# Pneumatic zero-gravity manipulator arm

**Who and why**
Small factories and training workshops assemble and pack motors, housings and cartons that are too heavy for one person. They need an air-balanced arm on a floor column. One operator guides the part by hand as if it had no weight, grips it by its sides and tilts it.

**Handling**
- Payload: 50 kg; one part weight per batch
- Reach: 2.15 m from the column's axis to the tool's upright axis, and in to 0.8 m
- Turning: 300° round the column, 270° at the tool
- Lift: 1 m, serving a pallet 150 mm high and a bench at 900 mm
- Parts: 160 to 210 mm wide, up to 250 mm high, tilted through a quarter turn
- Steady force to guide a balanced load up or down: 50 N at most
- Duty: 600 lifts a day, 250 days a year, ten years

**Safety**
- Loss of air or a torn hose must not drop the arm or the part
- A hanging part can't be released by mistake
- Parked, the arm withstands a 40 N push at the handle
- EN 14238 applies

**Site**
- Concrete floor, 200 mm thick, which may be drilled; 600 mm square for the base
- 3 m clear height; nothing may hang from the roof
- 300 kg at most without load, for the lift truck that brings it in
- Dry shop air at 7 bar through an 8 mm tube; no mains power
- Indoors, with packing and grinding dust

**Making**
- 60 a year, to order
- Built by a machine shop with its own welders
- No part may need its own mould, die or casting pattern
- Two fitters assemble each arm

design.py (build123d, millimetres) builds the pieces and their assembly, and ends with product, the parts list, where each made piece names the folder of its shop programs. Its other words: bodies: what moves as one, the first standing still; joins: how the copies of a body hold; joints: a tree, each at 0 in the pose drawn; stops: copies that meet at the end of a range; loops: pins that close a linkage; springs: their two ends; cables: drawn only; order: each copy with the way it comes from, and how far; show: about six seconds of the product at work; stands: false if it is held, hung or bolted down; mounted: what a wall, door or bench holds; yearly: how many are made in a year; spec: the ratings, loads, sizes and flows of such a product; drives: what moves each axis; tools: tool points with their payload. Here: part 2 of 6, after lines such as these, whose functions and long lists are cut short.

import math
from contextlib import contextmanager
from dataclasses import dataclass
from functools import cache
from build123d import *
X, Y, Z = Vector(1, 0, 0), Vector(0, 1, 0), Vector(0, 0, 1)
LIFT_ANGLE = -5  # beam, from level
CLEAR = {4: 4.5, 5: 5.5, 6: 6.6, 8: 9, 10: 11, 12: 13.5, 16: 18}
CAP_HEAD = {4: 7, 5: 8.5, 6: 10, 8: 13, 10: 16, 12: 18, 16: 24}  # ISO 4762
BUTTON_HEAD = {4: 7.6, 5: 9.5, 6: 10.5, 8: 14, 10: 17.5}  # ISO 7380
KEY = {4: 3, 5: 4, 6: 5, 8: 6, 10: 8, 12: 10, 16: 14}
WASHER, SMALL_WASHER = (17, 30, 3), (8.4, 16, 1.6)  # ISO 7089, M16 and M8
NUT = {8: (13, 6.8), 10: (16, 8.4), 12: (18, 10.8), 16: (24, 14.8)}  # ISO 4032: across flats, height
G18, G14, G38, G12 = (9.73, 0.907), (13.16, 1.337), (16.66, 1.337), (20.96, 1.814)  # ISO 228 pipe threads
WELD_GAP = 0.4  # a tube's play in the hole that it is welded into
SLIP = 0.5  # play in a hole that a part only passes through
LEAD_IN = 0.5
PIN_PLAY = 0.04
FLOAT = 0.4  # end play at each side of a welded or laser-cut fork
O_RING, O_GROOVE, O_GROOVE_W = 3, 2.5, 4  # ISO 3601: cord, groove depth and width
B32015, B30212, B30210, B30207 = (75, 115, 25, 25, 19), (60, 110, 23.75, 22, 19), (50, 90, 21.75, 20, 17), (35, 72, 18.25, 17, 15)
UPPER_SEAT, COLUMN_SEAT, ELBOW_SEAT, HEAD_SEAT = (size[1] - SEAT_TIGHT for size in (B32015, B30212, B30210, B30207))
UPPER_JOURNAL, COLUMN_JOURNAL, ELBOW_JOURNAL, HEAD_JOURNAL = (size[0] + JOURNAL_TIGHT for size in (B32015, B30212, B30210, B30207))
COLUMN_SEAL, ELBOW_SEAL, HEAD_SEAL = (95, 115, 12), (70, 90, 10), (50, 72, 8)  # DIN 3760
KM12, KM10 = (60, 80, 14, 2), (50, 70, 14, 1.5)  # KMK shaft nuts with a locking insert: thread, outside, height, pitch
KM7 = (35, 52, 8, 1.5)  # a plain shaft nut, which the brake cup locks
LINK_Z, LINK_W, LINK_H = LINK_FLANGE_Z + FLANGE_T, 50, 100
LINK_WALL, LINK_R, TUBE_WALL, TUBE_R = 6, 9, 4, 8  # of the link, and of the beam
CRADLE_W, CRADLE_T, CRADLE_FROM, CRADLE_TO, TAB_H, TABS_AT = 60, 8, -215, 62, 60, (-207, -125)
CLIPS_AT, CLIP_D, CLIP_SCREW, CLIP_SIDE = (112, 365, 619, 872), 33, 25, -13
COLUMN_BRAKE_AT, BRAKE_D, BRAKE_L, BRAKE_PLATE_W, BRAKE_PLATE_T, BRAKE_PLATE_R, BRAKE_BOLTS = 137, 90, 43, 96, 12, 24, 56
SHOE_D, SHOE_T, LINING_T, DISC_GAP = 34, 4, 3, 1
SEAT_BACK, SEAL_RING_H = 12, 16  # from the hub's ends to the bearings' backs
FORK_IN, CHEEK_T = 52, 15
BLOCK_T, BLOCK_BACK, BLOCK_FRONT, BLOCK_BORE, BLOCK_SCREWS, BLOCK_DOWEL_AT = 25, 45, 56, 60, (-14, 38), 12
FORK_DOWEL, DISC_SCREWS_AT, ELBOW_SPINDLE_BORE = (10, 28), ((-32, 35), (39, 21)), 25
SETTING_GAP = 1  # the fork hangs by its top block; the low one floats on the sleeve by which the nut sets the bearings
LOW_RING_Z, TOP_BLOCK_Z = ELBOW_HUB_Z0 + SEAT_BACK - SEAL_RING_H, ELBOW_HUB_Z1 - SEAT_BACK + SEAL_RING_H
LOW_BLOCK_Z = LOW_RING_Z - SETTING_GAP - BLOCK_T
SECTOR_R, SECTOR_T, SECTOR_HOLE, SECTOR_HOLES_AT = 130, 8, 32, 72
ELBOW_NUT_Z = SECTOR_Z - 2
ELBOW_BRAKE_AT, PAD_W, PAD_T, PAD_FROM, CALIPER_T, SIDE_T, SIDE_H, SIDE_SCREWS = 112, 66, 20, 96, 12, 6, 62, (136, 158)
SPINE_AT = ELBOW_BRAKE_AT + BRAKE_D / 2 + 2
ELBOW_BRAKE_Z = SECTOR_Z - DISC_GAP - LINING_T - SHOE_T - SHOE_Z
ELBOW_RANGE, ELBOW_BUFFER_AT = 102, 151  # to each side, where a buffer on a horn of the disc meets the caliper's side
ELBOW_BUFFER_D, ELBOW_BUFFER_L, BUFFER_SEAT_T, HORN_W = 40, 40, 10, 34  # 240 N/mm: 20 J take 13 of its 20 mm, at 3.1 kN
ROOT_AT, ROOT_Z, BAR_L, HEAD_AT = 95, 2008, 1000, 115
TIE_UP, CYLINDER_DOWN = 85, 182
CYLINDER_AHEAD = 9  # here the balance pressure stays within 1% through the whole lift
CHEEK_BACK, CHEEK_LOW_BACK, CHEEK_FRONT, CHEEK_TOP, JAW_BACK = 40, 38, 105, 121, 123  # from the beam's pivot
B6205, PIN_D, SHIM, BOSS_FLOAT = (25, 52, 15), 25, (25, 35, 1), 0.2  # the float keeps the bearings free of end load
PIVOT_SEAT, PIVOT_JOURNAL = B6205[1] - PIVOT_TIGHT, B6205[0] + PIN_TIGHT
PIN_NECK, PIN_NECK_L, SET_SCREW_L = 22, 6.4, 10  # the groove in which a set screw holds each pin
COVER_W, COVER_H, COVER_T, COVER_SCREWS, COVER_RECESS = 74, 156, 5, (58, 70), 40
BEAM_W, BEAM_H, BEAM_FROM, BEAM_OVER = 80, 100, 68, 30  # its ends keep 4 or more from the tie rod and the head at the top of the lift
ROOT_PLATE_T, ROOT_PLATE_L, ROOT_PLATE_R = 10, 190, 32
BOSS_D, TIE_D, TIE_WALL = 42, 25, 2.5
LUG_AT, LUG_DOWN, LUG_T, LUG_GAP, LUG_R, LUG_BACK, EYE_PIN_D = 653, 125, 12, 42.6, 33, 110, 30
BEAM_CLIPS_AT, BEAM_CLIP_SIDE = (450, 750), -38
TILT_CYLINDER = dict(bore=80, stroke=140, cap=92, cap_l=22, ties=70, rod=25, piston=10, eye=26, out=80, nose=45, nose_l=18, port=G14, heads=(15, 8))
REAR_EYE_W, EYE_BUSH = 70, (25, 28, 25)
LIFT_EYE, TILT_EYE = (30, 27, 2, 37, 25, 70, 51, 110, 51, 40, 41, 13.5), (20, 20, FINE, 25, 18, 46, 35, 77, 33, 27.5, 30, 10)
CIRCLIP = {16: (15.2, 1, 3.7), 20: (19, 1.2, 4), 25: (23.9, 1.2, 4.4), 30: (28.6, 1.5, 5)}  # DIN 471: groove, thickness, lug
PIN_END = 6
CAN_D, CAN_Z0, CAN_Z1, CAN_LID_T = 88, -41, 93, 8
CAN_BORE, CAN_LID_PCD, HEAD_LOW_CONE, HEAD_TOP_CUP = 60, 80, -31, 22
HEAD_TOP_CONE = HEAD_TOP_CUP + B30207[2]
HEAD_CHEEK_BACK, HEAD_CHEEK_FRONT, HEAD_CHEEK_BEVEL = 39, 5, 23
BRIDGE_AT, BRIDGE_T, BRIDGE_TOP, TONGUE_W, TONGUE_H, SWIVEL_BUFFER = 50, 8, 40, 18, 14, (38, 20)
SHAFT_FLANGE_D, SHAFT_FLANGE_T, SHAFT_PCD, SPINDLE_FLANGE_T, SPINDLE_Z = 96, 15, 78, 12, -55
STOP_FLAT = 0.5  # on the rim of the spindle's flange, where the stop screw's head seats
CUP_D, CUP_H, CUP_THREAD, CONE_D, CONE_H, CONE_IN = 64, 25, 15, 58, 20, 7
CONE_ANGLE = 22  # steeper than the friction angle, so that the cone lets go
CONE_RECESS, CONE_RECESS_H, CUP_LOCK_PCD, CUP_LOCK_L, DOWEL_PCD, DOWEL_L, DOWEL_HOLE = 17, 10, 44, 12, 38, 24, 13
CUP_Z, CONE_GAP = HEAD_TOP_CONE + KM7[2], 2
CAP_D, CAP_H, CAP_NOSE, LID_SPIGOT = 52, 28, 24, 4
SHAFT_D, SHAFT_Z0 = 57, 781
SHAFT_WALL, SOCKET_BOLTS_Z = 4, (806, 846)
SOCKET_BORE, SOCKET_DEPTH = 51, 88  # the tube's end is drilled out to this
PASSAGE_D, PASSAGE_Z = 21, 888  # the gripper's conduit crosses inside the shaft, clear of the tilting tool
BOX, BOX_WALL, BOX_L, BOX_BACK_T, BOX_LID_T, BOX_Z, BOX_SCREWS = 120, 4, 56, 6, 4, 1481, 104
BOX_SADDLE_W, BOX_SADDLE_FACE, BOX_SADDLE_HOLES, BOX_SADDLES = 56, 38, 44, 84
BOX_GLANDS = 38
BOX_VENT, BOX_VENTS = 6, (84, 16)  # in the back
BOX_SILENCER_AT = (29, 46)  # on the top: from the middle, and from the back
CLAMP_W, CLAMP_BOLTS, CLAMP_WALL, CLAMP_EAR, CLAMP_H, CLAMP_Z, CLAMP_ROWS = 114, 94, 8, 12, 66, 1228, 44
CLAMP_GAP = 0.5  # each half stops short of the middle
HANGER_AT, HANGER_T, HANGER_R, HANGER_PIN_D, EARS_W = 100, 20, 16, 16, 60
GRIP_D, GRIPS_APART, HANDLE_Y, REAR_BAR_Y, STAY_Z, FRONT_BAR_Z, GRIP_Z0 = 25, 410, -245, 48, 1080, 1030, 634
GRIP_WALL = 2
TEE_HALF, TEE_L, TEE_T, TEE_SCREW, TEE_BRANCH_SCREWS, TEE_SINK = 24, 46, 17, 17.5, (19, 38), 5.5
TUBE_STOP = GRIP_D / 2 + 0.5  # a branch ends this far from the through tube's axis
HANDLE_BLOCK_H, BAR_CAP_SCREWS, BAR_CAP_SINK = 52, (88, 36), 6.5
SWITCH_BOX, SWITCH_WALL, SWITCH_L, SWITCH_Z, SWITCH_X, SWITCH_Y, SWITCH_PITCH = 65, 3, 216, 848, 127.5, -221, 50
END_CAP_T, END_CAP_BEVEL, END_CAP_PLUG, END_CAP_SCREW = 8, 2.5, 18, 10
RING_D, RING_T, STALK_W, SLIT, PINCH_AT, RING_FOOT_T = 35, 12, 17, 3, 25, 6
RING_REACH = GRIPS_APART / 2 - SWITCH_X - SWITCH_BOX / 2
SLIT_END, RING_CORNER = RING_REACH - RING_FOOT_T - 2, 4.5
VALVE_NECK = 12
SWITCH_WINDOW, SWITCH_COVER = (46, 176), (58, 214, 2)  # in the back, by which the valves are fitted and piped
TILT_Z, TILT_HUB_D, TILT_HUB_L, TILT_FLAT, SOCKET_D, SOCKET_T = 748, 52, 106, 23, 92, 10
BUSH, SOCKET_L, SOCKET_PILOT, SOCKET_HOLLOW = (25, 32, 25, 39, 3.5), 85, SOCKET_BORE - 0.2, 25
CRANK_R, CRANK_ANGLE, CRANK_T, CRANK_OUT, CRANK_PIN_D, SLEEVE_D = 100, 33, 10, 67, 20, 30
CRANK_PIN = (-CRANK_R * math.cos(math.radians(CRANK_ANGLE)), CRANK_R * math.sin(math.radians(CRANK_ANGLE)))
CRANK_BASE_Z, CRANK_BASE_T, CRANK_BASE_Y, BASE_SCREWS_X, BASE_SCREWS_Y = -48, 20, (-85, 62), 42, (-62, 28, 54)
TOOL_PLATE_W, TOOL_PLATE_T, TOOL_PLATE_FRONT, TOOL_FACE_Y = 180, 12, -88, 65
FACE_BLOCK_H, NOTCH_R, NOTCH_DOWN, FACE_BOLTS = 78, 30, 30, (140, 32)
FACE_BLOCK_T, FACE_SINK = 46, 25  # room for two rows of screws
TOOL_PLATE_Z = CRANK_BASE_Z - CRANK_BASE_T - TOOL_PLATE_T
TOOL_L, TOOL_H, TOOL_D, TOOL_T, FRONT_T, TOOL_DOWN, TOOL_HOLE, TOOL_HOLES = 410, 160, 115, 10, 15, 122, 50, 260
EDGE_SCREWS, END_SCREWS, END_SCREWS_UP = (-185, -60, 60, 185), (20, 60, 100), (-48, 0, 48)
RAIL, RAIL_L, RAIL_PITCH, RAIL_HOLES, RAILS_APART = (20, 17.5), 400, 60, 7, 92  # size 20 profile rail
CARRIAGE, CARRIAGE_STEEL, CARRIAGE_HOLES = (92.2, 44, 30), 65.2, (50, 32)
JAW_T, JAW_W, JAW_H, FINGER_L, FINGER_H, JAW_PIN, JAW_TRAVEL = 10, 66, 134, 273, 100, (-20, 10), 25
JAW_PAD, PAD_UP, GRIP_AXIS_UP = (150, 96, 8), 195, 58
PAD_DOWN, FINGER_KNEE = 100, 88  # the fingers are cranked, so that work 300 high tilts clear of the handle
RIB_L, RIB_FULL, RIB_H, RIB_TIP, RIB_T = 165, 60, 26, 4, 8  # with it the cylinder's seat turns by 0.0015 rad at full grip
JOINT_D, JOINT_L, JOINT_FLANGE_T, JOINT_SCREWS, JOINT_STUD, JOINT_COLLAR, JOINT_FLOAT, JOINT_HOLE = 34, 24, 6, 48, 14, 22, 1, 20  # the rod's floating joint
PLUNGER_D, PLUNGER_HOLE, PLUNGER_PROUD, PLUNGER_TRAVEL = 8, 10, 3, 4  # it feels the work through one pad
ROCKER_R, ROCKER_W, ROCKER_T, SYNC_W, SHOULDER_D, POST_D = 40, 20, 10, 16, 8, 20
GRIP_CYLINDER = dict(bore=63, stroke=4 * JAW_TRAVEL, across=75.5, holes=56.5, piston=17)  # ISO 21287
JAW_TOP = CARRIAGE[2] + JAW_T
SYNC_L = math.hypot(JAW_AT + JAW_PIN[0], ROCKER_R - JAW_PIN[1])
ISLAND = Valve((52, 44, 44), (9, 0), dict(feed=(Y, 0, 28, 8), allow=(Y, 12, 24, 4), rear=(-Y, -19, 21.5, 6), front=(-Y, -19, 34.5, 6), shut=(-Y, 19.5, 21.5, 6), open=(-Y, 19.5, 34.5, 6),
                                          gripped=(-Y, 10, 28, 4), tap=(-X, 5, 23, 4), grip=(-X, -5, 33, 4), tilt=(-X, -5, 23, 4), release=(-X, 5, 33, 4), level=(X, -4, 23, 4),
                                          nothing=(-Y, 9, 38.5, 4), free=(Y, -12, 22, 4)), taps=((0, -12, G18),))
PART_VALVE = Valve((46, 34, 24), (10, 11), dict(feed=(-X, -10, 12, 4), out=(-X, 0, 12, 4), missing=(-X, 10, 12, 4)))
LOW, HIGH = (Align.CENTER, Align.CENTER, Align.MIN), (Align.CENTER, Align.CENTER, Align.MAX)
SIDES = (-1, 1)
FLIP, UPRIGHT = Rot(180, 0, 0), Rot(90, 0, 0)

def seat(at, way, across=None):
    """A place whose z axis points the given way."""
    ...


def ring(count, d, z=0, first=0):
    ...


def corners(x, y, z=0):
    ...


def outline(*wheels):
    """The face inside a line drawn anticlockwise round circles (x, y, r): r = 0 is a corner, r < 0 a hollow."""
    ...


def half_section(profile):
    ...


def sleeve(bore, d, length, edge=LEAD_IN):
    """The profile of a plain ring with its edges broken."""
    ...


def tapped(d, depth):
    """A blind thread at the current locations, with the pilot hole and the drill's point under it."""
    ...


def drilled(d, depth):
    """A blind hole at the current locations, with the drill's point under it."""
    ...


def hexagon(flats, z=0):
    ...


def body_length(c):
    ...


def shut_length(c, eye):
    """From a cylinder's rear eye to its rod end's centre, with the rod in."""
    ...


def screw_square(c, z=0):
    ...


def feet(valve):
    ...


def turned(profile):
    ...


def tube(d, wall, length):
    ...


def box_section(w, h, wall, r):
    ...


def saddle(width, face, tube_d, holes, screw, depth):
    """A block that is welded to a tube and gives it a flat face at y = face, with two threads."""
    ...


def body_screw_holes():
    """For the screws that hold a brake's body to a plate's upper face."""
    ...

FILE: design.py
@cache
def make_cradle_tab():
    with BuildPart() as tab:
        extrude(outline((-CRADLE_W / 2, 0, 0), (CRADLE_W / 2, 0, 0), (CRADLE_W / 2 - 5, TAB_H - 5, 5), (5 - CRADLE_W / 2, TAB_H - 5, 5)), CRADLE_T)
    return tab.part


SPINE_H = LINK_Z - PAD_T - ELBOW_BRAKE_Z


@cache
def make_caliper_spine():
    with BuildPart() as spine:
        Box(SPINE_H, PAD_W, CALIPER_T, align=(Align.MIN, Align.CENTER, Align.MIN))
    return spine.part


@cache
def make_caliper_foot():
    back = SPINE_AT + CALIPER_T - ELBOW_BRAKE_AT
    with BuildPart() as foot:
        extrude(outline((back, -PAD_W / 2, 0), (back, PAD_W / 2, 0), (0, 0, BRAKE_D / 2 + 3)), CALIPER_T)
        body_screw_holes()
    return foot.part


@cache
def make_caliper_side():
    back = SPINE_AT + CALIPER_T
    belly = [(ELBOW_BUFFER_AT - 18, 12 - SIDE_H), (ELBOW_BUFFER_AT, -SIDE_H)]  # fuller than a plain gusset, to take the whole face of the buffer
    with BuildPart() as side:
        with BuildSketch():
            Polygon((PAD_FROM, 0), (PAD_FROM, -PAD_T), (SIDE_SCREWS[0] - 10, -PAD_T), *belly, (back, -SIDE_H), (back, 0), align=None)
        extrude(amount=SIDE_T)
        with Locations(*[(x, -PAD_T / 2) for x in SIDE_SCREWS]):
            Hole(CLEAR[8] / 2)
    return side.part


# ================================================================ elbow fork
ELBOW_SPINDLE_Z0, ELBOW_SPINDLE_Z1 = ELBOW_NUT_Z - KM10[2] - 3, TOP_BLOCK_Z + BLOCK_T
ELBOW_SPINDLE = [(ELBOW_SPINDLE_BORE, ELBOW_SPINDLE_Z0), (KM10[0], ELBOW_SPINDLE_Z0, 1.5), (KM10[0], ELBOW_NUT_Z + 2), (KM10[0] - 2.4, ELBOW_NUT_Z + 2), (KM10[0] - 2.4, ELBOW_NUT_Z + 6),
                 (ELBOW_JOURNAL, ELBOW_NUT_Z + 6), (ELBOW_JOURNAL, TOP_BLOCK_Z + SETTING_GAP), (BLOCK_BORE - PIN_PLAY, TOP_BLOCK_Z + SETTING_GAP, 1), (BLOCK_BORE - PIN_PLAY, ELBOW_SPINDLE_Z1),
                 (BLOCK_BORE + 10, ELBOW_SPINDLE_Z1), (BLOCK_BORE + 10, ELBOW_SPINDLE_Z1 + 5, 1), (ELBOW_SPINDLE_BORE, ELBOW_SPINDLE_Z1 + 5)]
SEAL_RING = sleeve(B30210[0] + 0.1, ELBOW_SEAL[0], SEAL_RING_H, 1)
SETTING_SLEEVE = sleeve(ELBOW_JOURNAL + PIN_PLAY, BLOCK_BORE - PIN_PLAY, LOW_RING_Z - ELBOW_NUT_Z)
DISC_SCREWS = [Pos(x, s * y) for x, y in DISC_SCREWS_AT for s in SIDES]
PIVOTS = [Pos(0, 0), Pos(0, TIE_UP)]
COVER_HOLES = [Pos(i * COVER_SCREWS[0] / 2, TIE_UP / 2 + j * COVER_SCREWS[1]) for i in SIDES for j in (-1, 0, 1)]
CHEEK_SCREWS, CHEEK_DOWELS = ([Pos(x - ROOT_AT, z + BLOCK_T / 2 - ROOT_Z) for z in (LOW_BLOCK_Z, TOP_BLOCK_Z) for x in row] for row in (BLOCK_SCREWS, [BLOCK_DOWEL_AT]))


@cache
def make_elbow_spindle():
    return turned(ELBOW_SPINDLE)


@cache
def make_seal_ring():
    return turned(SEAL_RING)


@cache
def make_setting_sleeve():
    return turned(SETTING_SLEEVE)


def seat_lead_in(d, z):
    """The chamfer at the mouth of a bore at the current locations."""
    add(Solid.make_cone(d / 2, d / 2 + LEAD_IN, LEAD_IN, Plane.XY.offset(z - LEAD_IN)), mode=Mode.SUBTRACT)


@cache
def make_fork_block():
    with BuildPart() as block:
        with Locations((-BLOCK_BACK, 0)):
            Box(BLOCK_BACK + BLOCK_FRONT, 2 * FORK_IN, BLOCK_T, align=(Align.MIN, Align.CENTER, Align.MIN))
        Hole(BLOCK_BORE / 2)
        seat_lead_in(BLOCK_BORE, BLOCK_T)
        with Locations(*DISC_SCREWS):
            Hole(8 / 2)  # tapped
        with Locations(*[seat((x, s * FORK_IN, BLOCK_T / 2), Y * s) for x in BLOCK_SCREWS for s in SIDES]):
            tapped(8, 17)
        with Locations(*[seat((BLOCK_DOWEL_AT, s * FORK_IN, BLOCK_T / 2), Y * s) for s in SIDES]):
            drilled(FORK_DOWEL[0], FORK_DOWEL[1] - CHEEK_T + 3)
    return block.part


def cheek_seats():
    """Two bearing seats and the threads for their cover."""
    with Locations(*PIVOTS):
        Hole(PIVOT_SEAT / 2)
        seat_lead_in(PIVOT_SEAT, CHEEK_T)
    with Locations(*COVER_HOLES):
        Hole(5 / 2)  # tapped


@cache
def make_right_fork_cheek():
    low, top = LOW_BLOCK_Z + 1 - ROOT_Z, TOP_BLOCK_Z - ROOT_Z
    with BuildPart() as cheek:
        extrude(outline((CYLINDER_AHEAD, -CYLINDER_DOWN, 32), (CYLINDER_AHEAD + 4, -98, -10), (CHEEK_FRONT - 10, -20, 10), (CHEEK_FRONT - 10, CHEEK_TOP - 60, 10), (CHEEK_FRONT - 65, CHEEK_TOP - 10, 10),
                        (5 - JAW_BACK, CHEEK_TOP - 5, 5), (5 - JAW_BACK, top + 3, 5), (-CHEEK_BACK - 6, top - 8, -6), (-CHEEK_BACK - 6, low + BLOCK_T + 8, -6),
                        (5 - JAW_BACK, low + BLOCK_T - 3, 5), (5 - JAW_BACK, low + 5, 5), (-CHEEK_LOW_BACK - 3, low - 3, -3), (20 - CHEEK_LOW_BACK, 80 - CYLINDER_DOWN, 20)), CHEEK_T)
        cheek_seats()
        with Locations((CYLINDER_AHEAD, -CYLINDER_DOWN)):
            Hole(PIN_D / 2)
        with Locations(*CHEEK_DOWELS):
            Hole(FORK_DOWEL[0] / 2)
        with Locations(*[place * Pos(0, 0, CHEEK_T) for place in CHEEK_SCREWS]):
            CounterSinkHole(CLEAR[8] / 2, 9, counter_sink_angle=90)
    return cheek.part


@cache
def make_left_fork_cheek():
    with BuildPart() as cheek:
        add(mirror(make_right_fork_cheek(), Plane.YZ, mode=Mode.PRIVATE))
    return cheek.part


HORN_FACE = PAD_W / 2 + SIDE_T + ELBOW_BUFFER_L + BUFFER_SEAT_T  # from the knee's middle, at the end of the range
BUFFER_SEATS = [Rot(0, 0, s * (180 - ELBOW_RANGE)) * seat((ELBOW_BUFFER_AT, -s * HORN_FACE, SECTOR_T / 2), Y * s, X) for s in SIDES]


@cache
def make_buffer_seat():
    with BuildPart() as plate:
        Cylinder(ELBOW_BUFFER_D / 2, BUFFER_SEAT_T, align=LOW)
        Hole(8 / 2)  # tapped
    return plate.part


@cache
def make_elbow_disc():
    """A brake disc with two horns, whose edges back the buffers."""
    root, tip, back = ELBOW_BUFFER_AT - ELBOW_BUFFER_D / 2 - 6, ELBOW_BUFFER_AT + ELBOW_BUFFER_D / 2, HORN_FACE + HORN_W
    horn = outline((0, 0, 0), (root - 40, -back, 0), (root, 20 - back, 20), (tip - 5, -HORN_FACE - 10, 5), (tip, -HORN_FACE, 0), (root + 5, 5 - HORN_FACE, -5), (root, 0, 0))
    with BuildPart() as disc:
        with BuildSketch():
            with Locations(Rot(0, 0, 180 - ELBOW_RANGE)):
                add(horn)
                with Locations((ELBOW_BUFFER_AT, -HORN_FACE)):
                    RectangleRounded(10, 20, 3, mode=Mode.SUBTRACT)  # room for the tap
            mirror(about=Plane.XZ)
            Circle(SECTOR_R)
            with Locations((ROOT_AT - CHEEK_BACK - 5, 0)):
                RectangleRounded(SECTOR_R, 2 * (FORK_IN + CHEEK_T + 7), 4, align=(Align.MIN, Align.CENTER), mode=Mode.SUBTRACT)  # the cheeks pass here
        extrude(amount=SECTOR_T)
        Hole(BLOCK_BORE / 2 + SLIP)
        with PolarLocations(SECTOR_HOLES_AT, 5, 108, 180):
            Hole(SECTOR_HOLE / 2)
        with Locations(*DISC_SCREWS):
            Hole(CLEAR[8] / 2)
    return disc.part


@cache
def make_bearing_cover():
    with BuildPart() as cover:
        with BuildSketch():
            with Locations((0, TIE_UP / 2)):
                RectangleRounded(COVER_W, COVER_H, 8)
        extrude(amount=COVER_T)
        with Locations(*PIVOTS):
            Hole(COVER_RECESS / 2, 1)  # clears the inner rings
        with Locations(*COVER_HOLES):
            Hole(CLEAR[5] / 2)
    return cover.part


# ================================================================ beam, tie rod and pins
ROOT_BOSS_L, HEAD_BOSS_L = (2 * (inner - SHIM[2] - BOSS_FLOAT) for inner in (FORK_IN, CAN_D / 2))
ROOT_BOSS, HEAD_BOSS = sleeve(PIN_D, BOSS_D, ROOT_BOSS_L), sleeve(PIN_D, BOSS_D, HEAD_BOSS_L)


def necked_pin(span):
    half = [(PIN_NECK, PIN_NECK_L / 2), (PIVOT_JOURNAL, PIN_NECK_L / 2), (PIVOT_JOURNAL, span / 2 - 0.5, 1), (0, span / 2 - 0.5)]
    return [(p[0], -p[1], *p[2:]) for p in half[::-1]] + half


def grooved_pin(d, span):
    """A pin with a DIN 471 groove outside each face of a fork that is span wide."""
    groove, thick, _ = CIRCLIP[d]
    near, far = span / 2 + FLOAT, span / 2 + FLOAT + thick + 0.1
    half = [(d - PIN_PLAY, near), (groove, near), (groove, far), (d - PIN_PLAY, far), (d - PIN_PLAY, span / 2 + PIN_END, 1), (0, span / 2 + PIN_END)]
    return [(p[0], -p[1], *p[2:]) for p in half[::-1]] + half


FORK_SPAN, HEAD_SPAN, LUG_SPAN = 2 * (FORK_IN + CHEEK_T), CAN_D + 2 * CHEEK_T, LUG_GAP + 2 * LUG_T
ROOT_PIN, HEAD_PIN = necked_pin(FORK_SPAN), necked_pin(HEAD_SPAN)
PIVOT_PIN, EYE_PIN, CRANK_PIN_PROFILE, HANGER_PIN = grooved_pin(PIN_D, FORK_SPAN), grooved_pin(EYE_PIN_D, LUG_SPAN), grooved_pin(CRANK_PIN_D, 2 * CRANK_OUT), grooved_pin(HANGER_PIN_D, EARS_W)
CYLINDER_SPACER = sleeve(PIN_D + 0.2, 35, FORK_IN - REAR_EYE_W / 2 - 0.3)


@cache
def make_beam_tube():
    with BuildPart() as beam:
        extrude(Plane.YZ.offset(BEAM_FROM) * box_section(BEAM_W, BEAM_H, TUBE_WALL, TUBE_R), BAR_L + BEAM_OVER - BEAM_FROM)
        with Locations(seat((BAR_L, 0, 0), Y)):
            Hole((BOSS_D + WELD_GAP) / 2, BEAM_W)
        with Locations((BAR_L, 0, -BEAM_H / 2)):
            Hole(10 / 2, TUBE_WALL + 1)  # for the key of the pin's set screw
        with Locations(*[(x, BEAM_CLIP_SIDE + CLIP_SCREW, BEAM_H / 2) for x in BEAM_CLIPS_AT]):
            Hole(4 / 2, TUBE_WALL + 1)  # tapped
    return beam.part


@cache
def make_root_plate():
    edge = BEAM_H / 2 - 5
    with BuildPart() as plate:
        extrude(outline((0, 0, ROOT_PLATE_R), (BEAM_FROM + 5, -edge, 5), (ROOT_PLATE_L - 5, -edge, 5), (ROOT_PLATE_L - 5, edge, 5), (BEAM_FROM + 5, edge, 5)), ROOT_PLATE_T)
        Hole((BOSS_D + WELD_GAP) / 2)
    return plate.part


def boss(profile, length):
    with BuildPart() as piece:
        revolve(half_section(profile), Axis.Z)
        with Locations(seat((BOSS_D / 2, 0, length / 2), X)):
            Hole(6 / 2, BOSS_D / 2)  # tapped, for the screw that holds the pin
    return piece.part


@cache
def make_root_boss():
    return boss(ROOT_BOSS, ROOT_BOSS_L)


@cache
def make_head_boss():
    return boss(HEAD_BOSS, HEAD_BOSS_L)


@cache
def make_beam_lug():
    top = LUG_DOWN - BEAM_H / 2
    with BuildPart() as lug:
        extrude(outline((0, 0, LUG_R), (LUG_R, top, 0), (-LUG_BACK, top, 0), (-LUG_BACK, top - 12, 0)), LUG_T)
        Hole(EYE_PIN_D / 2)
    return lug.part


@cache
def make_tie_tube():
    with BuildPart() as tie:
        with BuildSketch(Plane.YZ):
            Circle(TIE_D / 2)
            Circle(TIE_D / 2 - TIE_WALL, mode=Mode.SUBTRACT)
        extrude(amount=BAR_L)
        with Locations((0, 0), (BAR_L, 0)):
            Cylinder(BOSS_D / 2, 2 * TIE_D, rotation=(90, 0, 0), mode=Mode.SUBTRACT)
        with Locations((BAR_L / 2, 0, -TIE_D / 2)):
            Hole(4 / 2, 2 * TIE_WALL)  # weld vent
    return tie.part


@cache
def make_root_pin():
    return turned(ROOT_PIN)


@cache
def make_head_pin():
    return turned(HEAD_PIN)


@cache
def make_pivot_pin():
    return turned(PIVOT_PIN)


@cache
def make_eye_pin():
    return turned(EYE_PIN)


@cache
def make_cylinder_spacer():
    return turned(CYLINDER_SPACER)


# ================================================================ head
HEAD_LOW_CUP = HEAD_LOW_CONE + B30207[2]
CANISTER = [(HEAD_SEAT, CAN_Z0, 1), (CAN_D, CAN_Z0, 1), (CAN_D, CAN_Z1, LEAD_IN), (HEAD_SEAT, CAN_Z1, LEAD_IN), (HEAD_SEAT, HEAD_TOP_CUP), (CAN_BORE, HEAD_TOP_CUP), (CAN_BORE, HEAD_LOW_CUP), (HEAD_SEAT, HEAD_LOW_CUP)]
HEAD_SPINDLE_Z1, SPINDLE_FACE = CUP_Z + CUP_THREAD, SPINDLE_Z + SPINDLE_FLANGE_T
HEAD_SPINDLE = [(0, SPINDLE_Z - 3), (SHAFT_D, SPINDLE_Z - 3, LEAD_IN), (SHAFT_D, SPINDLE_Z), (SHAFT_FLANGE_D, SPINDLE_Z, LEAD_IN), (SHAFT_FLANGE_D, SPINDLE_FACE, LEAD_IN), (HEAD_SEAL[0], SPINDLE_FACE),
                (HEAD_SEAL[0], HEAD_LOW_CONE, 1.5), (HEAD_JOURNAL, HEAD_LOW_CONE), (HEAD_JOURNAL, HEAD_TOP_CONE - 4), (KM7[0] - 2.4, HEAD_TOP_CONE - 4), (KM7[0] - 2.4, HEAD_TOP_CONE - 1),
                (KM7[0], HEAD_TOP_CONE - 1), (KM7[0], HEAD_SPINDLE_Z1, 1.5), (0, HEAD_SPINDLE_Z1)]
TAPER = 2 * math.tan(math.radians(CONE_ANGLE))
CUP_BORE = CONE_D - TAPER * (CONE_IN + 1)
BRAKE_CUP = [(KM7[0], 0), (CUP_D, 0, LEAD_IN), (CUP_D, CUP_H, LEAD_IN), (CONE_D, CUP_H), (CUP_BORE, CUP_H - CONE_IN - 1), (CUP_BORE, CUP_THREAD), (KM7[0], CUP_THREAD)]
BRAKE_CONE = [(CONE_RECESS, 0), (CONE_D - TAPER * CONE_IN, 0), (CONE_D, CONE_IN), (CONE_D, CONE_H, LEAD_IN), (CLEAR[8], CONE_H), (CLEAR[8], CONE_RECESS_H), (CONE_RECESS, CONE_RECESS_H)]
CAN_LID = [(CAP_NOSE, -LID_SPIGOT), (B30207[1] - 0.1, -LID_SPIGOT, LEAD_IN), (B30207[1] - 0.1, 0), (CAN_D, 0), (CAN_D, CAN_LID_T, LEAD_IN), (CAP_NOSE, CAN_LID_T)]
LID_HOLES = ring(4, CAN_LID_PCD, first=45)
SHAFT_SCREWS = ring(6, SHAFT_PCD, first=30)
STOP_SCREW = seat((SHAFT_FLANGE_D / 2 - STOP_FLAT, 0, SPINDLE_Z + CAP_HEAD[8] / 2), X)
DOWELS, CUP_LOCKS = ring(2, DOWEL_PCD), ring(4, CUP_LOCK_PCD, first=45)


@cache
def make_canister():
    with BuildPart() as canister:
        revolve(half_section(CANISTER), Axis.Z)
        with Locations(*[place * Pos(0, 0, CAN_Z1) for place in LID_HOLES]):
            tapped(4, 10)
    return canister.part


@cache
def make_right_head_cheek():
    front = HEAD_AT + HEAD_CHEEK_FRONT
    with BuildPart() as cheek:
        extrude(outline((8 - HEAD_CHEEK_BACK, CAN_Z0 + 8, 8), (front, CAN_Z0, 0), (front, CHEEK_TOP - HEAD_CHEEK_BEVEL, 0), (front - HEAD_CHEEK_BEVEL, CHEEK_TOP, 0), (8 - HEAD_CHEEK_BACK, CHEEK_TOP - 8, 8)), CHEEK_T)
        cheek_seats()
    return cheek.part


@cache
def make_left_head_cheek():
    with BuildPart() as cheek:
        add(mirror(make_right_head_cheek(), Plane.YZ, mode=Mode.PRIVATE))
    return cheek.part


@cache
def make_head_bridge():
    with BuildPart() as bridge:
        with BuildSketch():
            with Locations((0, CAN_Z0)):
                Rectangle(CAN_D, BRIDGE_TOP - CAN_Z0, align=(Align.CENTER, Align.MIN))
                Rectangle(TONGUE_W, TONGUE_H, align=(Align.CENTER, Align.MAX))  # the swivel's stop
        extrude(amount=BRIDGE_T)
    return bridge.part


@cache
def make_swivel_buffer():
    """A rubber U round the bridge's tongue."""
    with BuildPart() as buffer:
        with BuildSketch():
            Rectangle(*SWIVEL_BUFFER, align=(Align.CENTER, Align.MAX))
            Rectangle(TONGUE_W, TONGUE_H, align=(Align.CENTER, Align.MAX), mode=Mode.SUBTRACT)
        extrude(amount=BRIDGE_T)
    return buffer.part


@cache
def make_head_spindle():
    with BuildPart() as spindle:
        revolve(half_section(HEAD_SPINDLE), Axis.Z)
        split(bisect_by=Plane(STOP_SCREW), keep=Keep.BOTTOM)
        with Locations(*SHAFT_SCREWS):
            Hole(8 / 2)  # tapped
        with Locations(STOP_SCREW):
            tapped(8, 12)
    return spindle.part


@cache
def make_brake_cup():
    with BuildPart() as cup:
        revolve(half_section(BRAKE_CUP), Axis.Z)
        with Locations(*CUP_LOCKS):
            Hole(5 / 2)  # tapped, for the set screws that lock it against the shaft nut
    return cup.part


@cache
def make_brake_cone():
    with BuildPart() as cone:
        revolve(half_section(BRAKE_CONE), Axis.Z)
        with Locations(*[place * Pos(0, 0, CONE_H) for place in DOWELS]):
            drilled(8.5, DOWEL_HOLE)  # it slides on the two dowels that take its torque
    return cone.part


@cache
def make_canister_lid():
    with BuildPart() as lid:
        revolve(half_section(CAN_LID), Axis.Z)
        with Locations(*LID_HOLES):
            Hole(CLEAR[4] / 2)
        with Locations(*DOWELS):
            Hole(8 / 2)
    return lid.part


# ================================================================ hanging shaft and valve box
HEAD_Z = ROOT_Z + BAR_L * math.sin(math.radians(LIFT_ANGLE))
SHAFT_TOP = HEAD_Z + SPINDLE_Z
SHAFT_L = round(SHAFT_TOP - 5 - SHAFT_Z0)
BOX_GLANDS_AT = {40: [seat((0, BOX / 2, BOX_L / 2), Y)], 25: [seat((s * BOX_GLANDS / 2, -BOX / 2, BOX_L / 2), -Y) for s in SIDES], 20: [seat((s * BOX / 2, 0, BOX_L / 2), X * s) for s in SIDES]}
BOX_SILENCER = seat((BOX_SILENCER_AT[0], BOX / 2, BOX_SILENCER_AT[1]), Y)


@cache
def make_hanging_shaft():
    with BuildPart() as shaft:
        add(tube(SHAFT_D, SHAFT_WALL, SHAFT_L))
        with Locations(*[seat((0, 0, z - SHAFT_Z0), X) for z in SOCKET_BOLTS_Z]):
            Hole(10.5 / 2, SHAFT_D)
        with Locations(seat((0, 0, PASSAGE_Z - SHAFT_Z0), X)):
            Hole(PASSAGE_D / 2, SHAFT_D)
        with Locations(FLIP):
            drilled(SOCKET_BORE, SOCKET_DEPTH)
    return shaft.part


@cache
def make_shaft_flange():
    with BuildPart() as flange:
        Cylinder(SHAFT_FLANGE_D / 2, SHAFT_FLANGE_T, align=LOW)
        Hole((SHAFT_D + WELD_GAP) / 2)
        with Locations(*SHAFT_SCREWS):
            Hole(CLEAR[8] / 2)
    return flange.part


@cache
def make_box_saddle():
    return saddle(BOX_SADDLE_W, BOX_SADDLE_FACE, SHAFT_D, BOX_SADDLE_HOLES, 5, 11.5)


@cache
def make_valve_box():
    with BuildPart() as box:
        extrude(box_section(BOX, BOX, BOX_WALL, BOX_WALL), BOX_L)
        for thread, places in BOX_GLANDS_AT.items():
            with Locations(*places):
                Hole(thread / 2 if thread < 40 else (thread + SLIP) / 2, BOX_WALL + 1)  # the small ones are tapped
        with Locations(BOX_SILENCER):
            Hole(G18[0] / 2, BOX_WALL + 1)  # tapped
    return box.part


@cache
def make_valve_box_back():
    with BuildPart() as back:
        with BuildSketch():
            RectangleRounded(BOX, BOX, BOX_WALL)
        extrude(amount=BOX_BACK_T)
        with Locations(*corners(BOX_SADDLE_HOLES, BOX_SADDLES)):
            Hole(CLEAR[5] / 2)
        with Locations(*corners(BOX_SCREWS, BOX_SCREWS), *feet(ISLAND)):
            Hole(4 / 2)  # tapped
        with GridLocations(*BOX_VENTS, 2, 3):
            Hole(BOX_VENT / 2)
    return back.part


@cache
def make_valve_box_lid():
    with BuildPart() as lid:
        with BuildSketch():
            RectangleRounded(BOX, BOX, BOX_WALL)
        extrude(amount=BOX_LID_T)
        with Locations(*corners(BOX_SCREWS, BOX_SCREWS)):
            Hole(CLEAR[4] / 2)
    return lid.part


CLAMP_BACK = SHAFT_D / 2 + CLAMP_WALL


def clamp_half(height, rows):
    """Half of a split clamp round the hanging shaft, on its +y side, with two ears and a flat back."""
    ear, knee = CLAMP_GAP + CLAMP_EAR, CLAMP_BACK + 4
    with BuildPart() as half:
        with BuildSketch():
            add(outline((-CLAMP_W / 2, CLAMP_GAP, 0), (CLAMP_W / 2, CLAMP_GAP, 0), (CLAMP_W / 2 - 3, ear - 3, 3), (knee, ear + 8.5, -8.5), (12, CLAMP_BACK - 20, 20),
                        (-12, CLAMP_BACK - 20, 20), (-knee, ear + 8.5, -8.5), (3 - CLAMP_W / 2, ear - 3, 3)))
            Circle(SHAFT_D / 2, mode=Mode.SUBTRACT)
        extrude(amount=height / 2, both=True)
        with Locations(*[seat((s * CLAMP_BOLTS / 2, 0, z), Y) for s in SIDES for z in rows]):
            Hole(CLEAR[8] / 2)
    return half.part


HANGER_Z = TILT_Z + CRANK_PIN[1] + math.sqrt(shut_length(TILT_CYLINDER, TILT_EYE) ** 2 - (HANGER_AT + CRANK_PIN[0]) ** 2)  # the jaws lie level with the rod in

CLAMP_ROWS_AT = (-CLAMP_ROWS / 2, CLAMP_ROWS / 2)


@cache
def make_shaft_clamp():
    return clamp_half(CLAMP_H, CLAMP_ROWS_AT)


@cache
def make_cylinder_hanger():
    back, up = CLAMP_BACK - HANGER_AT, CLAMP_Z - HANGER_Z
    with BuildPart() as hanger:
        extrude(outline((0, 0, HANGER_R), (back, up + 20, 0), (back, up - 27, 0)), HANGER_T)
        Hole(HANGER_PIN_D / 2)
    return hanger.part


@cache
def make_hanger_pin():
    return turned(HANGER_PIN)


# ================================================================ handle
CAP_HOLES = [seat((i * BAR_CAP_SCREWS[0] / 2, 0, j * BAR_CAP_SCREWS[1] / 2), Y) for i in SIDES for j in SIDES]
TEE_HOLES = [Pos(x, s * y) for s in SIDES for x, y in [(-TEE_SCREW, GRIP_D / 2), *[(x, TEE_SCREW) for x in TEE_BRANCH_SCREWS]]]
GRIP_L_TUBE, REAR_BAR_L = STAY_Z + TEE_HALF - GRIP_Z0, GRIPS_APART + 2 * TEE_HALF
SWITCHES_AT = [SWITCH_PITCH * (1.5 - k) for k in range(4)]
CAP_SCREW_Z = SWITCH_L / 2 - END_CAP_SCREW
SWITCH_BACK, SWITCH_COVER_HOLES = seat((0, SWITCH_BOX / 2, 0), Y, X), [Pos(0, s * CAP_SCREW_Z) for s in SIDES]


@cache
def make_handle_strap():
    return clamp_half(HANDLE_BLOCK_H, (0,))


@cache
def make_handle_block():
    back = REAR_BAR_Y - CLAMP_GAP
    with BuildPart() as block:
        with Locations((0, CLAMP_GAP)):
            Box(CLAMP_W, back - CLAMP_GAP, HANDLE_BLOCK_H, align=(Align.CENTER, Align.MIN, Align.CENTER))
        Hole(SHAFT_D / 2)
        with Locations(seat((0, REAR_BAR_Y, 0), X)):
            Hole(GRIP_D / 2)
        with Locations(*[seat((s * CLAMP_BOLTS / 2, CLAMP_GAP, 0), -Y) for s in SIDES]):
            tapped(8, 20)
        with Locations(*[Pos(0, back) * hole for hole in CAP_HOLES]):
            tapped(6, 15)
    return block.part


@cache
def make_bar_cap():
    with BuildPart() as cap:
        with Locations((0, CLAMP_GAP)):
            Box(CLAMP_W, TEE_T + 1, HANDLE_BLOCK_H, align=(Align.CENTER, Align.MIN, Align.CENTER))
        with Locations(seat((0, 0, 0), X)):
            Hole(GRIP_D / 2)
        with Locations(*[Pos(0, CLAMP_GAP + TEE_T + 1) * hole for hole in CAP_HOLES]):
            CounterBoreHole(CLEAR[6] / 2, 11 / 2, BAR_CAP_SINK)
    return cap.part


def tee_half():
    """Half a tee clamp: the through tube lies along y, the branch along +x, both in the plane z = 0."""
    with BuildPart() as half:
        with Locations((-TEE_HALF, 0, CLAMP_GAP)):
            Box(TEE_HALF + TEE_L, 2 * TEE_HALF, TEE_T - CLAMP_GAP, align=(Align.MIN, Align.CENTER, Align.MIN))
        with Locations(seat((0, 0, 0), Y)):
            Hole(GRIP_D / 2)
        with Locations(seat((0, 0, 0), X)):
            Cylinder(GRIP_D / 2, TEE_L, align=LOW, mode=Mode.SUBTRACT)
    return half.part


@cache
def make_tee_clamp():
    with BuildPart() as half:
        add(tee_half())
        with Locations(*TEE_HOLES):
            Hole(5 / 2)  # tapped
    return half.part


@cache
def make_tee_cap():
    with BuildPart() as half:
        add(tee_half())
        with Locations(*[hole * Pos(0, 0, TEE_T) for hole in TEE_HOLES]):
            CounterBoreHole(CLEAR[5] / 2, 4.75, TEE_SINK)
    return half.part


@cache
def make_rear_bar():
    return tube(GRIP_D, GRIP_WALL, REAR_BAR_L)


@cache
def make_front_bar():
    return tube(GRIP_D, GRIP_WALL, GRIPS_APART - 2 * TUBE_STOP)


@cache
def make_handle_stay():
    return tube(GRIP_D, GRIP_WALL, REAR_BAR_Y - HANDLE_Y - 2 * TUBE_STOP)


@cache
def make_handle_grip():
    return tube(GRIP_D, GRIP_WALL, GRIP_L_TUBE)


def box_clamp_outline():
    """A ring round the grip, with a stalk and a foot that lies on the switch box."""
    side, heel, toe = STALK_W / 2 + RING_CORNER, RING_REACH - RING_FOOT_T, SWITCH_Y - HANDLE_Y + 8
    neck = math.sqrt((RING_D / 2 + RING_CORNER) ** 2 - side**2) + 0.2
    return outline((0, 0, RING_D / 2), (neck, -side, -RING_CORNER), (RING_REACH, -STALK_W / 2, 0), (RING_REACH, toe, 0), (heel, toe, 0), (heel - RING_CORNER, side, -RING_CORNER), (neck, side, -RING_CORNER))


@cache
def make_box_clamp():
    foot = SWITCH_Y - HANDLE_Y
    with BuildPart() as clamp:
        extrude(box_clamp_outline(), RING_T)
        Hole(GRIP_D / 2)
        with BuildSketch():
            SlotCenterPoint((SLIT_END / 2, 0), (SLIT_END, 0), SLIT)
        extrude(amount=RING_T, mode=Mode.SUBTRACT)
        with Locations(seat((PINCH_AT, 0, RING_T / 2), Y)):
            Hole(5 / 2, STALK_W)  # tapped behind the slit
            Cylinder(CLEAR[5] / 2, STALK_W, align=HIGH, mode=Mode.SUBTRACT)
        with Locations(seat((RING_REACH, foot, RING_T / 2), X)):
            Hole(CLEAR[5] / 2, RING_FOOT_T + 1)
    return clamp.part


@cache
def make_switch_box():
    with BuildPart() as box:
        extrude(box_section(SWITCH_BOX, SWITCH_BOX, SWITCH_WALL, SWITCH_WALL), SWITCH_L / 2, both=True)
        with Locations(*[seat((0, -SWITCH_BOX / 2, z), -Y) for z in SWITCHES_AT]):
            Hole((VALVE_NECK + SLIP) / 2, SWITCH_WALL + 1)
        with Locations(*[seat((0, 0, s * CAP_SCREW_Z), X) for s in SIDES]):
            Hole(CLEAR[5] / 2)
        with Locations(*[SWITCH_BACK * hole for hole in SWITCH_COVER_HOLES]):
            Hole(CLEAR[5] / 2, SWITCH_WALL + 1)
        with BuildSketch(Plane(SWITCH_BACK)):
            RectangleRounded(*SWITCH_WINDOW, 9)
        extrude(amount=-SWITCH_WALL, mode=Mode.SUBTRACT)
    return box.part


@cache
def make_switch_box_cover():
    with BuildPart() as cover:
        with BuildSketch():
            RectangleRounded(*SWITCH_COVER[:2], 3)
        extrude(amount=SWITCH_COVER[2])
        with Locations(*SWITCH_COVER_HOLES):
            Hole(CLEAR[5] / 2)
    return cover.part


@cache
def make_switch_box_cap():
    plug = SWITCH_BOX - 2 * SWITCH_WALL - 0.5
    with BuildPart() as cap:
        with BuildSketch():
            RectangleRounded(SWITCH_BOX, SWITCH_BOX, SWITCH_WALL)
        extrude(amount=END_CAP_T)
        chamfer(cap.faces().sort_by(Axis.Z)[-1].edges(), END_CAP_BEVEL)
        with BuildSketch():
            RectangleRounded(plug, plug, 2)
        extrude(amount=-END_CAP_PLUG)
        Cylinder(17, END_CAP_PLUG, align=HIGH, mode=Mode.SUBTRACT)
        Hole(20 / 2)  # tapped M20 x 1.5, for the gland
        with Locations(*[seat((0, 0, -END_CAP_SCREW), way) for way in (X, Y)]):
            Hole(5 / 2)  # tapped
    return cap.part


# ================================================================ tilt
TILT_SOCKET = [(0, 0), (SOCKET_D, 0, LEAD_IN), (SOCKET_D, SOCKET_T, 1), (SOCKET_PILOT, SOCKET_T), (SOCKET_PILOT, SOCKET_T + SOCKET_L, 2), (SOCKET_HOLLOW, SOCKET_T + SOCKET_L),
               (SOCKET_HOLLOW, SOCKET_T), (0, SOCKET_T)]
TILT_HUB = sleeve(BUSH[1], TILT_HUB_D, TILT_HUB_L)
CRANK_IN = CRANK_OUT - CRANK_T
CRANK_SLEEVE = sleeve(CRANK_PIN_D + 0.2, SLEEVE_D, CRANK_IN - TILT_EYE[3] / 2 - FLOAT)
BASE_HOLES = [Pos(s * BASE_SCREWS_X, y) for y in BASE_SCREWS_Y for s in SIDES]  # the front two, then the four over the face block
FACE_HOLES_UP = -TOOL_DOWN - TOOL_PLATE_Z


@cache
def make_tilt_socket():
    with BuildPart() as socket:
        revolve(half_section(TILT_SOCKET), Axis.Z)
        with Locations(*[seat((0, 0, z - SHAFT_Z0 + SOCKET_T), X) for z in SOCKET_BOLTS_Z]):
            Hole(10 / 2)  # tapped
    return socket.part


@cache
def make_tilt_hub():
    with BuildPart() as hub:
        revolve(half_section(TILT_HUB), Axis.Z)
        split(bisect_by=Plane.YZ.offset(TILT_FLAT), keep=Keep.BOTTOM)
    return hub.part


@cache
def make_crank():
    with BuildPart() as crank:
        extrude(outline((CRANK_BASE_Y[0] + 5, CRANK_BASE_Z, 0), (CRANK_BASE_Y[1] - 20, CRANK_BASE_Z, 0), (0, 0, 28), (*CRANK_PIN, 19)), CRANK_T)
        Hole(PIN_D / 2)
        with Locations(CRANK_PIN):
            Hole(CRANK_PIN_D / 2)
    return crank.part


@cache
def make_crank_base():
    with BuildPart() as base:
        with BuildSketch():
            with Locations((0, CRANK_BASE_Y[0])):
                RectangleRounded(2 * CRANK_OUT, CRANK_BASE_Y[1] - CRANK_BASE_Y[0], 3, align=(Align.CENTER, Align.MIN))
        extrude(amount=CRANK_BASE_T)
        with Locations(*BASE_HOLES):
            Hole(CLEAR[8] / 2)
    return base.part


@cache
def make_crank_pin():
    return turned(CRANK_PIN_PROFILE)


@cache
def make_crank_sleeve():
    return turned(CRANK_SLEEVE)


@cache
def make_tool_plate():
    with BuildPart() as plate:
        with BuildSketch():
            with Locations((0, TOOL_PLATE_FRONT)):
                RectangleRounded(TOOL_PLATE_W, TOOL_FACE_Y - TOOL_PLATE_FRONT, 2, align=(Align.CENTER, Align.MIN))
        extrude(amount=TOOL_PLATE_T)
        with Locations(*BASE_HOLES[:2]):
            Hole(8 / 2)  # tapped
        with Locations(*BASE_HOLES[2:]):
            Hole(CLEAR[8] / 2)
    return plate.part


@cache
def make_face_block():
    with BuildPart() as block:
        with BuildSketch():
            Rectangle(TOOL_PLATE_W, FACE_BLOCK_H, align=(Align.CENTER, Align.MAX))
            SlotCenterToCenter(2 * NOTCH_DOWN, 2 * NOTCH_R, rotation=90, mode=Mode.SUBTRACT)
        extrude(amount=FACE_BLOCK_T)
        with Locations(*[Pos(0, FACE_HOLES_UP) * place for place in corners(*FACE_BOLTS, FACE_BLOCK_T)]):
            CounterBoreHole(CLEAR[8] / 2, 7.5, FACE_SINK)
        with Locations(*[seat((s * BASE_SCREWS_X, 0, TOOL_FACE_Y - y), Y) for s in SIDES for y in BASE_SCREWS_Y[1:]]):
            tapped(8, 21)
    return block.part


# ================================================================ gripper
TOOL_EDGE = (TOOL_H - TOOL_T) / 2
RAIL_SCREWS = [Pos(RAIL_PITCH * (k - (RAIL_HOLES - 1) / 2), 0) for k in range(RAIL_HOLES)]
RAILS = [Pos(0, s * RAILS_APART / 2) for s in SIDES]
END_HOLES = [(s * TOOL_EDGE, z) for s in SIDES for z in END_SCREWS] + [(y, -FRONT_T / 2) for y in END_SCREWS_UP]
ROCKER_POST = sleeve(6, POST_D, JAW_TOP - ROCKER_T - SMALL_WASHER[2] - 0.1, 0.3)
JOINT_HOLES = ring(2, JOINT_SCREWS)


@cache
def make_tool_front():
    with BuildPart() as plate:
        Box(TOOL_L, TOOL_H, FRONT_T, align=LOW)
        with Locations(*[(x, s * TOOL_EDGE) for x in EDGE_SCREWS for s in SIDES]):
            Hole(CLEAR[5] / 2)
        with Locations(*[rail * screw * Pos(0, 0, FRONT_T) for rail in RAILS for screw in RAIL_SCREWS]):
            tapped(5, 9)
        with Locations(*corners(*FACE_BOLTS)):
            Hole(CLEAR[8] / 2)
        Hole(CLEAR[6] / 2)
        with Locations(*[seat((s * TOOL_L / 2, y, FRONT_T / 2), X * s) for s in SIDES for y in END_SCREWS_UP]):
            tapped(5, 12)
    return plate.part


@cache
def make_tool_shelf():
    """The top and the bottom of the tool beam."""
    with BuildPart() as plate:
        Box(TOOL_L, TOOL_D, TOOL_T, align=(Align.CENTER, Align.MIN, Align.CENTER))
        with Locations(*[(s * TOOL_HOLES / 2, TOOL_D / 2) for s in SIDES]):
            Hole(TOOL_HOLE / 2)
        with Locations(*[seat((x, 0, 0), -Y) for x in EDGE_SCREWS], *[seat((s * TOOL_L / 2, y, 0), X * s) for s in SIDES for y in END_SCREWS]):
            tapped(5, 12)
    return plate.part


@cache
def make_tool_end():
    with BuildPart() as plate:
        with BuildSketch():
            with Locations((0, -FRONT_T)):
                RectangleRounded(TOOL_H, TOOL_D + FRONT_T, 2, align=(Align.CENTER, Align.MIN))
        extrude(amount=TOOL_T)
        with Locations(*END_HOLES):
            Hole(CLEAR[5] / 2)
    return plate.part


@cache
def make_jaw_base():
    with BuildPart() as base:
        with BuildSketch():
            RectangleRounded(JAW_W, JAW_H, 4)
        extrude(amount=JAW_T)
        with Locations(*[rail * hole for rail in RAILS for hole in corners(*CARRIAGE_HOLES)]):
            Hole(CLEAR[5] / 2)
        with Locations(JAW_PIN):
            Hole(6 / 2)  # tapped
    return base.part


@cache
def make_jaw_finger():
    root, r = FINGER_H / 2, 10
    heel, toe, top, low = 2 * PAD_UP - FINGER_L + r, FINGER_L - r, PAD_DOWN - root + r, PAD_DOWN + root - r
    with BuildPart() as finger:
        extrude(outline((0, -root, 0), (FINGER_KNEE, 2 * r - root, 2 * r), (toe, top, r), (toe, low, r), (heel, low, r), (FINGER_KNEE - r, root + r, -r), (0, root, 0)), JAW_T)
        with Locations((GRIP_AXIS_UP, 0)):
            Hole(JOINT_HOLE / 2)
            with Locations(*screw_square(GRIP_CYLINDER)):
                Hole(CLEAR[8] / 2)
            with Locations(*JOINT_HOLES):
                Hole(6 / 2)  # tapped
        with Locations((PAD_UP, PAD_DOWN)):
            Hole(PLUNGER_HOLE / 2)
            with Locations(*feet(PART_VALVE)):
                Hole(4 / 2)  # tapped
    return finger.part


@cache
def make_jaw_rib():
    with BuildPart() as rib:
        with BuildSketch():
            Polygon((6, 0), (RIB_L, 0), (RIB_L, RIB_TIP), (RIB_FULL, RIB_H), (0, RIB_H), (0, 6), align=None)  # its corner clears the finger's seam
        extrude(amount=RIB_T)
    return rib.part


@cache
def make_jaw_pad():
    with BuildPart() as pad:
        with BuildSketch():
            RectangleRounded(JAW_PAD[0], JAW_PAD[1], 8)
        extrude(amount=JAW_PAD[2])
        Hole(PLUNGER_HOLE / 2)
    return pad.part


@cache
def make_rocker_post():
    return turned(ROCKER_POST)


@cache
def make_rocker():
    with BuildPart() as rocker:
        with BuildSketch():
            SlotCenterToCenter(2 * ROCKER_R, ROCKER_W, rotation=90)
        extrude(amount=ROCKER_T)
        Hole(SHOULDER_D / 2)
        with Locations(*[(0, s * ROCKER_R) for s in SIDES]):
            Hole(6 / 2)  # tapped
    return rocker.part


@cache
def make_rocker_link():
    with BuildPart() as link:
        extrude(outline((0, 0, SYNC_W / 2), (SYNC_L, 0, SYNC_W / 2)), ROCKER_T)
        with Locations((0, 0), (SYNC_L, 0)):
            Hole(SHOULDER_D / 2)
    return link.part


# ================================================================ bought parts
@cache
def make_cap_screw(d, length):
    with BuildPart() as screw:
        revolve(half_section([(0, -length), (d, -length, 0.5), (d, 0), (CAP_HEAD[d], 0), (CAP_HEAD[d], d, d / 12), (0, d)]), Axis.Z)
        extrude(hexagon(KEY[d], d), -0.55 * d, mode=Mode.SUBTRACT)
    return screw.part


@cache
def make_knurled_screw():
    """DIN 464, M5 x 20."""
    return turned([(0, -20), (5, -20, 0.5), (5, 0), (10, 0), (10, 7.5), (20, 7.5, 0.4), (20, 11.5, 0.4), (0, 11.5)])


@cache
def make_button_screw(d, length):
    head, high = BUTTON_HEAD[d], 0.55 * d
    with BuildPart() as screw:
        revolve(half_section([(0, -length), (d, -length, 0.5), (d, 0), (head, 0), (head, 0.15 * high), (0.85 * head, 0.55 * high), (0.5 * head, high), (0, high)]), Axis.Z)
        extrude(hexagon(0.6 * d, high), -0.7 * high, mode=Mode.SUBTRACT)
    return screw.part


@cache
def make_countersunk_screw(d, length):
    with BuildPart() as screw:
        revolve(half_section([(0, -length), (d, -length, 0.5), (d, -0.62 * d), (2.24 * d, 0), (0, 0)]), Axis.Z)
        extrude(hexagon(0.625 * d), -0.4 * d, mode=Mode.SUBTRACT)
    return screw.part


@cache
def make_set_screw(d, length):
    with BuildPart() as screw:
        revolve(half_section([(0, -length), (d, -length, 0.6), (d, 0), (0, 0)]), Axis.Z)
        extrude(hexagon(d / 2), -d / 2, mode=Mode.SUBTRACT)
    return screw.part


@cache
def make_tapping_screw():
    with BuildPart() as screw:
        revolve(half_section([(0, -13), (0.8, -13), (4.2, -9.6), (4.2, 0), (8, 0), (8, 2), (5.2, 3.5), (0, 3.5)]), Axis.Z)
        with Locations((0, 0, 3.5)):
            Box(4, 1, 3, mode=Mode.SUBTRACT)
            Box(1, 4, 3, mode=Mode.SUBTRACT)
    return screw.part


@cache
def make_shoulder_screw(size):
    d, length, thread, thread_l, head, head_h = size
    with BuildPart() as screw:
        revolve(half_section([(0, -thread_l), (thread, -thread_l, 0.5), (thread, 0), (d - PIN_PLAY, 0), (d - PIN_PLAY, length), (head, length), (head, length + head_h, 0.5), (0, length + head_h)]), Axis.Z)
        extrude(hexagon(d / 2, length + head_h), -0.6 * head_h, mode=Mode.SUBTRACT)
    return screw.part


@cache
def make_nut(d, flats=None, high=None):
    flats, high = (flats, high) if flats else NUT[d]
    edge = min(0.06 * flats, high / 5)
    with BuildPart() as nut:
        extrude(hexagon(flats), high)
        revolve(half_section([(d, 0), (1.16 * flats, 0, edge), (1.16 * flats, high, edge), (d, high)]), Axis.Z, mode=Mode.INTERSECT)
    return nut.part


@cache
def make_washer(bore, d, thick):
    return turned([(bore, 0), (d, 0), (d, thick), (bore, thick)])


@cache
def make_stud(d, length):
    return turned([(0, 0), (d, 0, d / 10), (d, length, d / 10), (0, length)])


@cache
def make_elbow_buffer():
    """Rubber, bonded to a steel plate with a stud."""
    return turned([(0, -BUFFER_SEAT_T), (8, -BUFFER_SEAT_T, 0.5), (8, 0), (ELBOW_BUFFER_D, 0), (ELBOW_BUFFER_D, ELBOW_BUFFER_L, 2), (0, ELBOW_BUFFER_L)])


@cache
def make_brake_lining():
    return turned([(0, 0), (SHOE_D, 0), (SHOE_D, LINING_T), (0, LINING_T)])


@cache
def make_o_ring(bore):
    """The ring for a groove that runs in this bore."""
    with BuildPart() as o_ring:
        Torus(bore / 2 - O_GROOVE + O_RING / 2, O_RING / 2)
    return o_ring.part


@cache
def make_eye_bush():
    bore, seat_d, length = EYE_BUSH
    return turned(sleeve(bore, seat_d + PIN_PLAY, length, 0.3))


@cache
def make_circlip(d):
    groove, thick, lug = CIRCLIP[d]
    with BuildPart() as clip:
        with BuildSketch():
            with Locations((0, 0.15 * lug)):
                Circle(groove / 2 + 0.55 * lug)
            with Locations((0, -groove / 2)):
                Rectangle(3 * lug, 1.7 * lug)
            Circle(groove / 2, mode=Mode.SUBTRACT)
            Rectangle(lug, d, align=(Align.CENTER, Align.MAX), mode=Mode.SUBTRACT)
            with Locations(*[(s * lug, -groove / 2 - 0.3 * lug) for s in SIDES]):
                Circle(0.22 * lug, mode=Mode.SUBTRACT)
        extrude(amount=thick)
    return clip.part


@cache
def make_shaft_nut(size):
    thread, d, high, _ = size
    with BuildPart() as nut:
        revolve(half_section([(thread, 0), (d, 0, 3), (d, high, LEAD_IN), (thread, high)]), Axis.Z)
        with Locations(*ring(4, d)):
            Box(5, 6, 2 * high, mode=Mode.SUBTRACT)
    return nut.part


def raceway(size, z):
    """The diameter of a taper roller bearing's outer raceway at z from the outer ring's back."""
    return 0.36 * size[0] + 0.62 * size[1] + 0.52 * z


@cache
def make_bearing_cup(size):
    _, d, _, _, wide = size
    return turned([(raceway(size, 0), 0), (d, 0, 1.5), (d, wide), (raceway(size, wide), wide)])


@cache
def make_bearing_cone(size):
    """The inner ring, with its rollers and cage as one cone"""
    bore, d, whole, wide, cup = size
    low, rib = whole - wide, 0.5 * (bore + d)
    small, large = raceway(size, low + 1.5) - 0.1, raceway(size, cup - 0.5) - 0.1
    roller = 0.2 * (d - bore)
    return turned([(bore, low), (small - 1.6 * roller, low), (small - 1.6 * roller, low + 1.5), (small, low + 1.5), (large, cup - 0.5), (rib, cup + 1), (rib, whole), (bore, whole, 1.5)])


@cache
def make_lip_seal(size):
    shaft, d, wide = size
    h = d - shaft
    return turned([(shaft + 0.25 * h, 0), (d, 0, 0.6), (d, wide, 0.6), (d - 0.25 * h, wide), (d - 0.25 * h, 0.3 * wide), (shaft + 0.4 * h, 0.3 * wide), (shaft + 0.4 * h, 0.9 * wide), (shaft + 0.2 * h, 0.95 * wide), (shaft, 0.7 * wide)])


@cache
def make_end_cover():
    d = B30212[1]
    return turned([(0, 0), (d, 0, 1), (d, 12, 1), (d - 6, 12), (d - 6, 2), (0, 2)])


@cache
def make_ball_bearing_outer():
    return turned([(33.8, 0.5), (43, 0.5), (43, 0), (B6205[1], 0, 0.6), (B6205[1], B6205[2], 0.6), (43, B6205[2]), (43, B6205[2] - 0.5), (33.8, B6205[2] - 0.5)])


@cache
def make_ball_bearing_inner():
    return turned([(B6205[0], 0, 0.6), (33.6, 0), (33.6, B6205[2]), (B6205[0], B6205[2], 0.6)])


@cache
def make_flanged_bush():
    bore, seat_d, length, flange, thick = BUSH
    d = seat_d + 0.04  # sold oversize, for an H7 seat
    return turned([(bore, thick - length, 0.6), (d, thick - length, 0.6), (d, 0), (flange, 0), (flange, thick), (bore, thick, 0.6)])


def port(c, front):
    """Where a fitting sits on a cap, on the cylinder's +y side."""
    return seat((0, c["cap"] / 2, c["eye"] + (body_length(c) - c["cap_l"] / 2 if front else c["cap_l"] / 2)), Y, Z)


def cylinder_cap(c, front, turn):
    z = c["eye"] + (body_length(c) - c["cap_l"] if front else 0)
    with BuildPart() as cap:
        with BuildSketch(Plane.XY.offset(z)):
            RectangleRounded(c["cap"], c["cap"], c["cap"] / 12)
        extrude(amount=c["cap_l"])
        if front:
            with Locations((0, 0, z + c["cap_l"])):
                Cylinder(c["nose"] / 2, c["nose_l"], align=LOW)
                Hole(c["rod"] / 2 + 0.1)
        with Locations(*corners(c["ties"], c["ties"], z)):
            Hole(c["bore"] / 14)
        with Locations(Rot(0, 0, turn) * port(c, front)):
            Hole(c["port"][0] / 2, 13)
    return cap.part
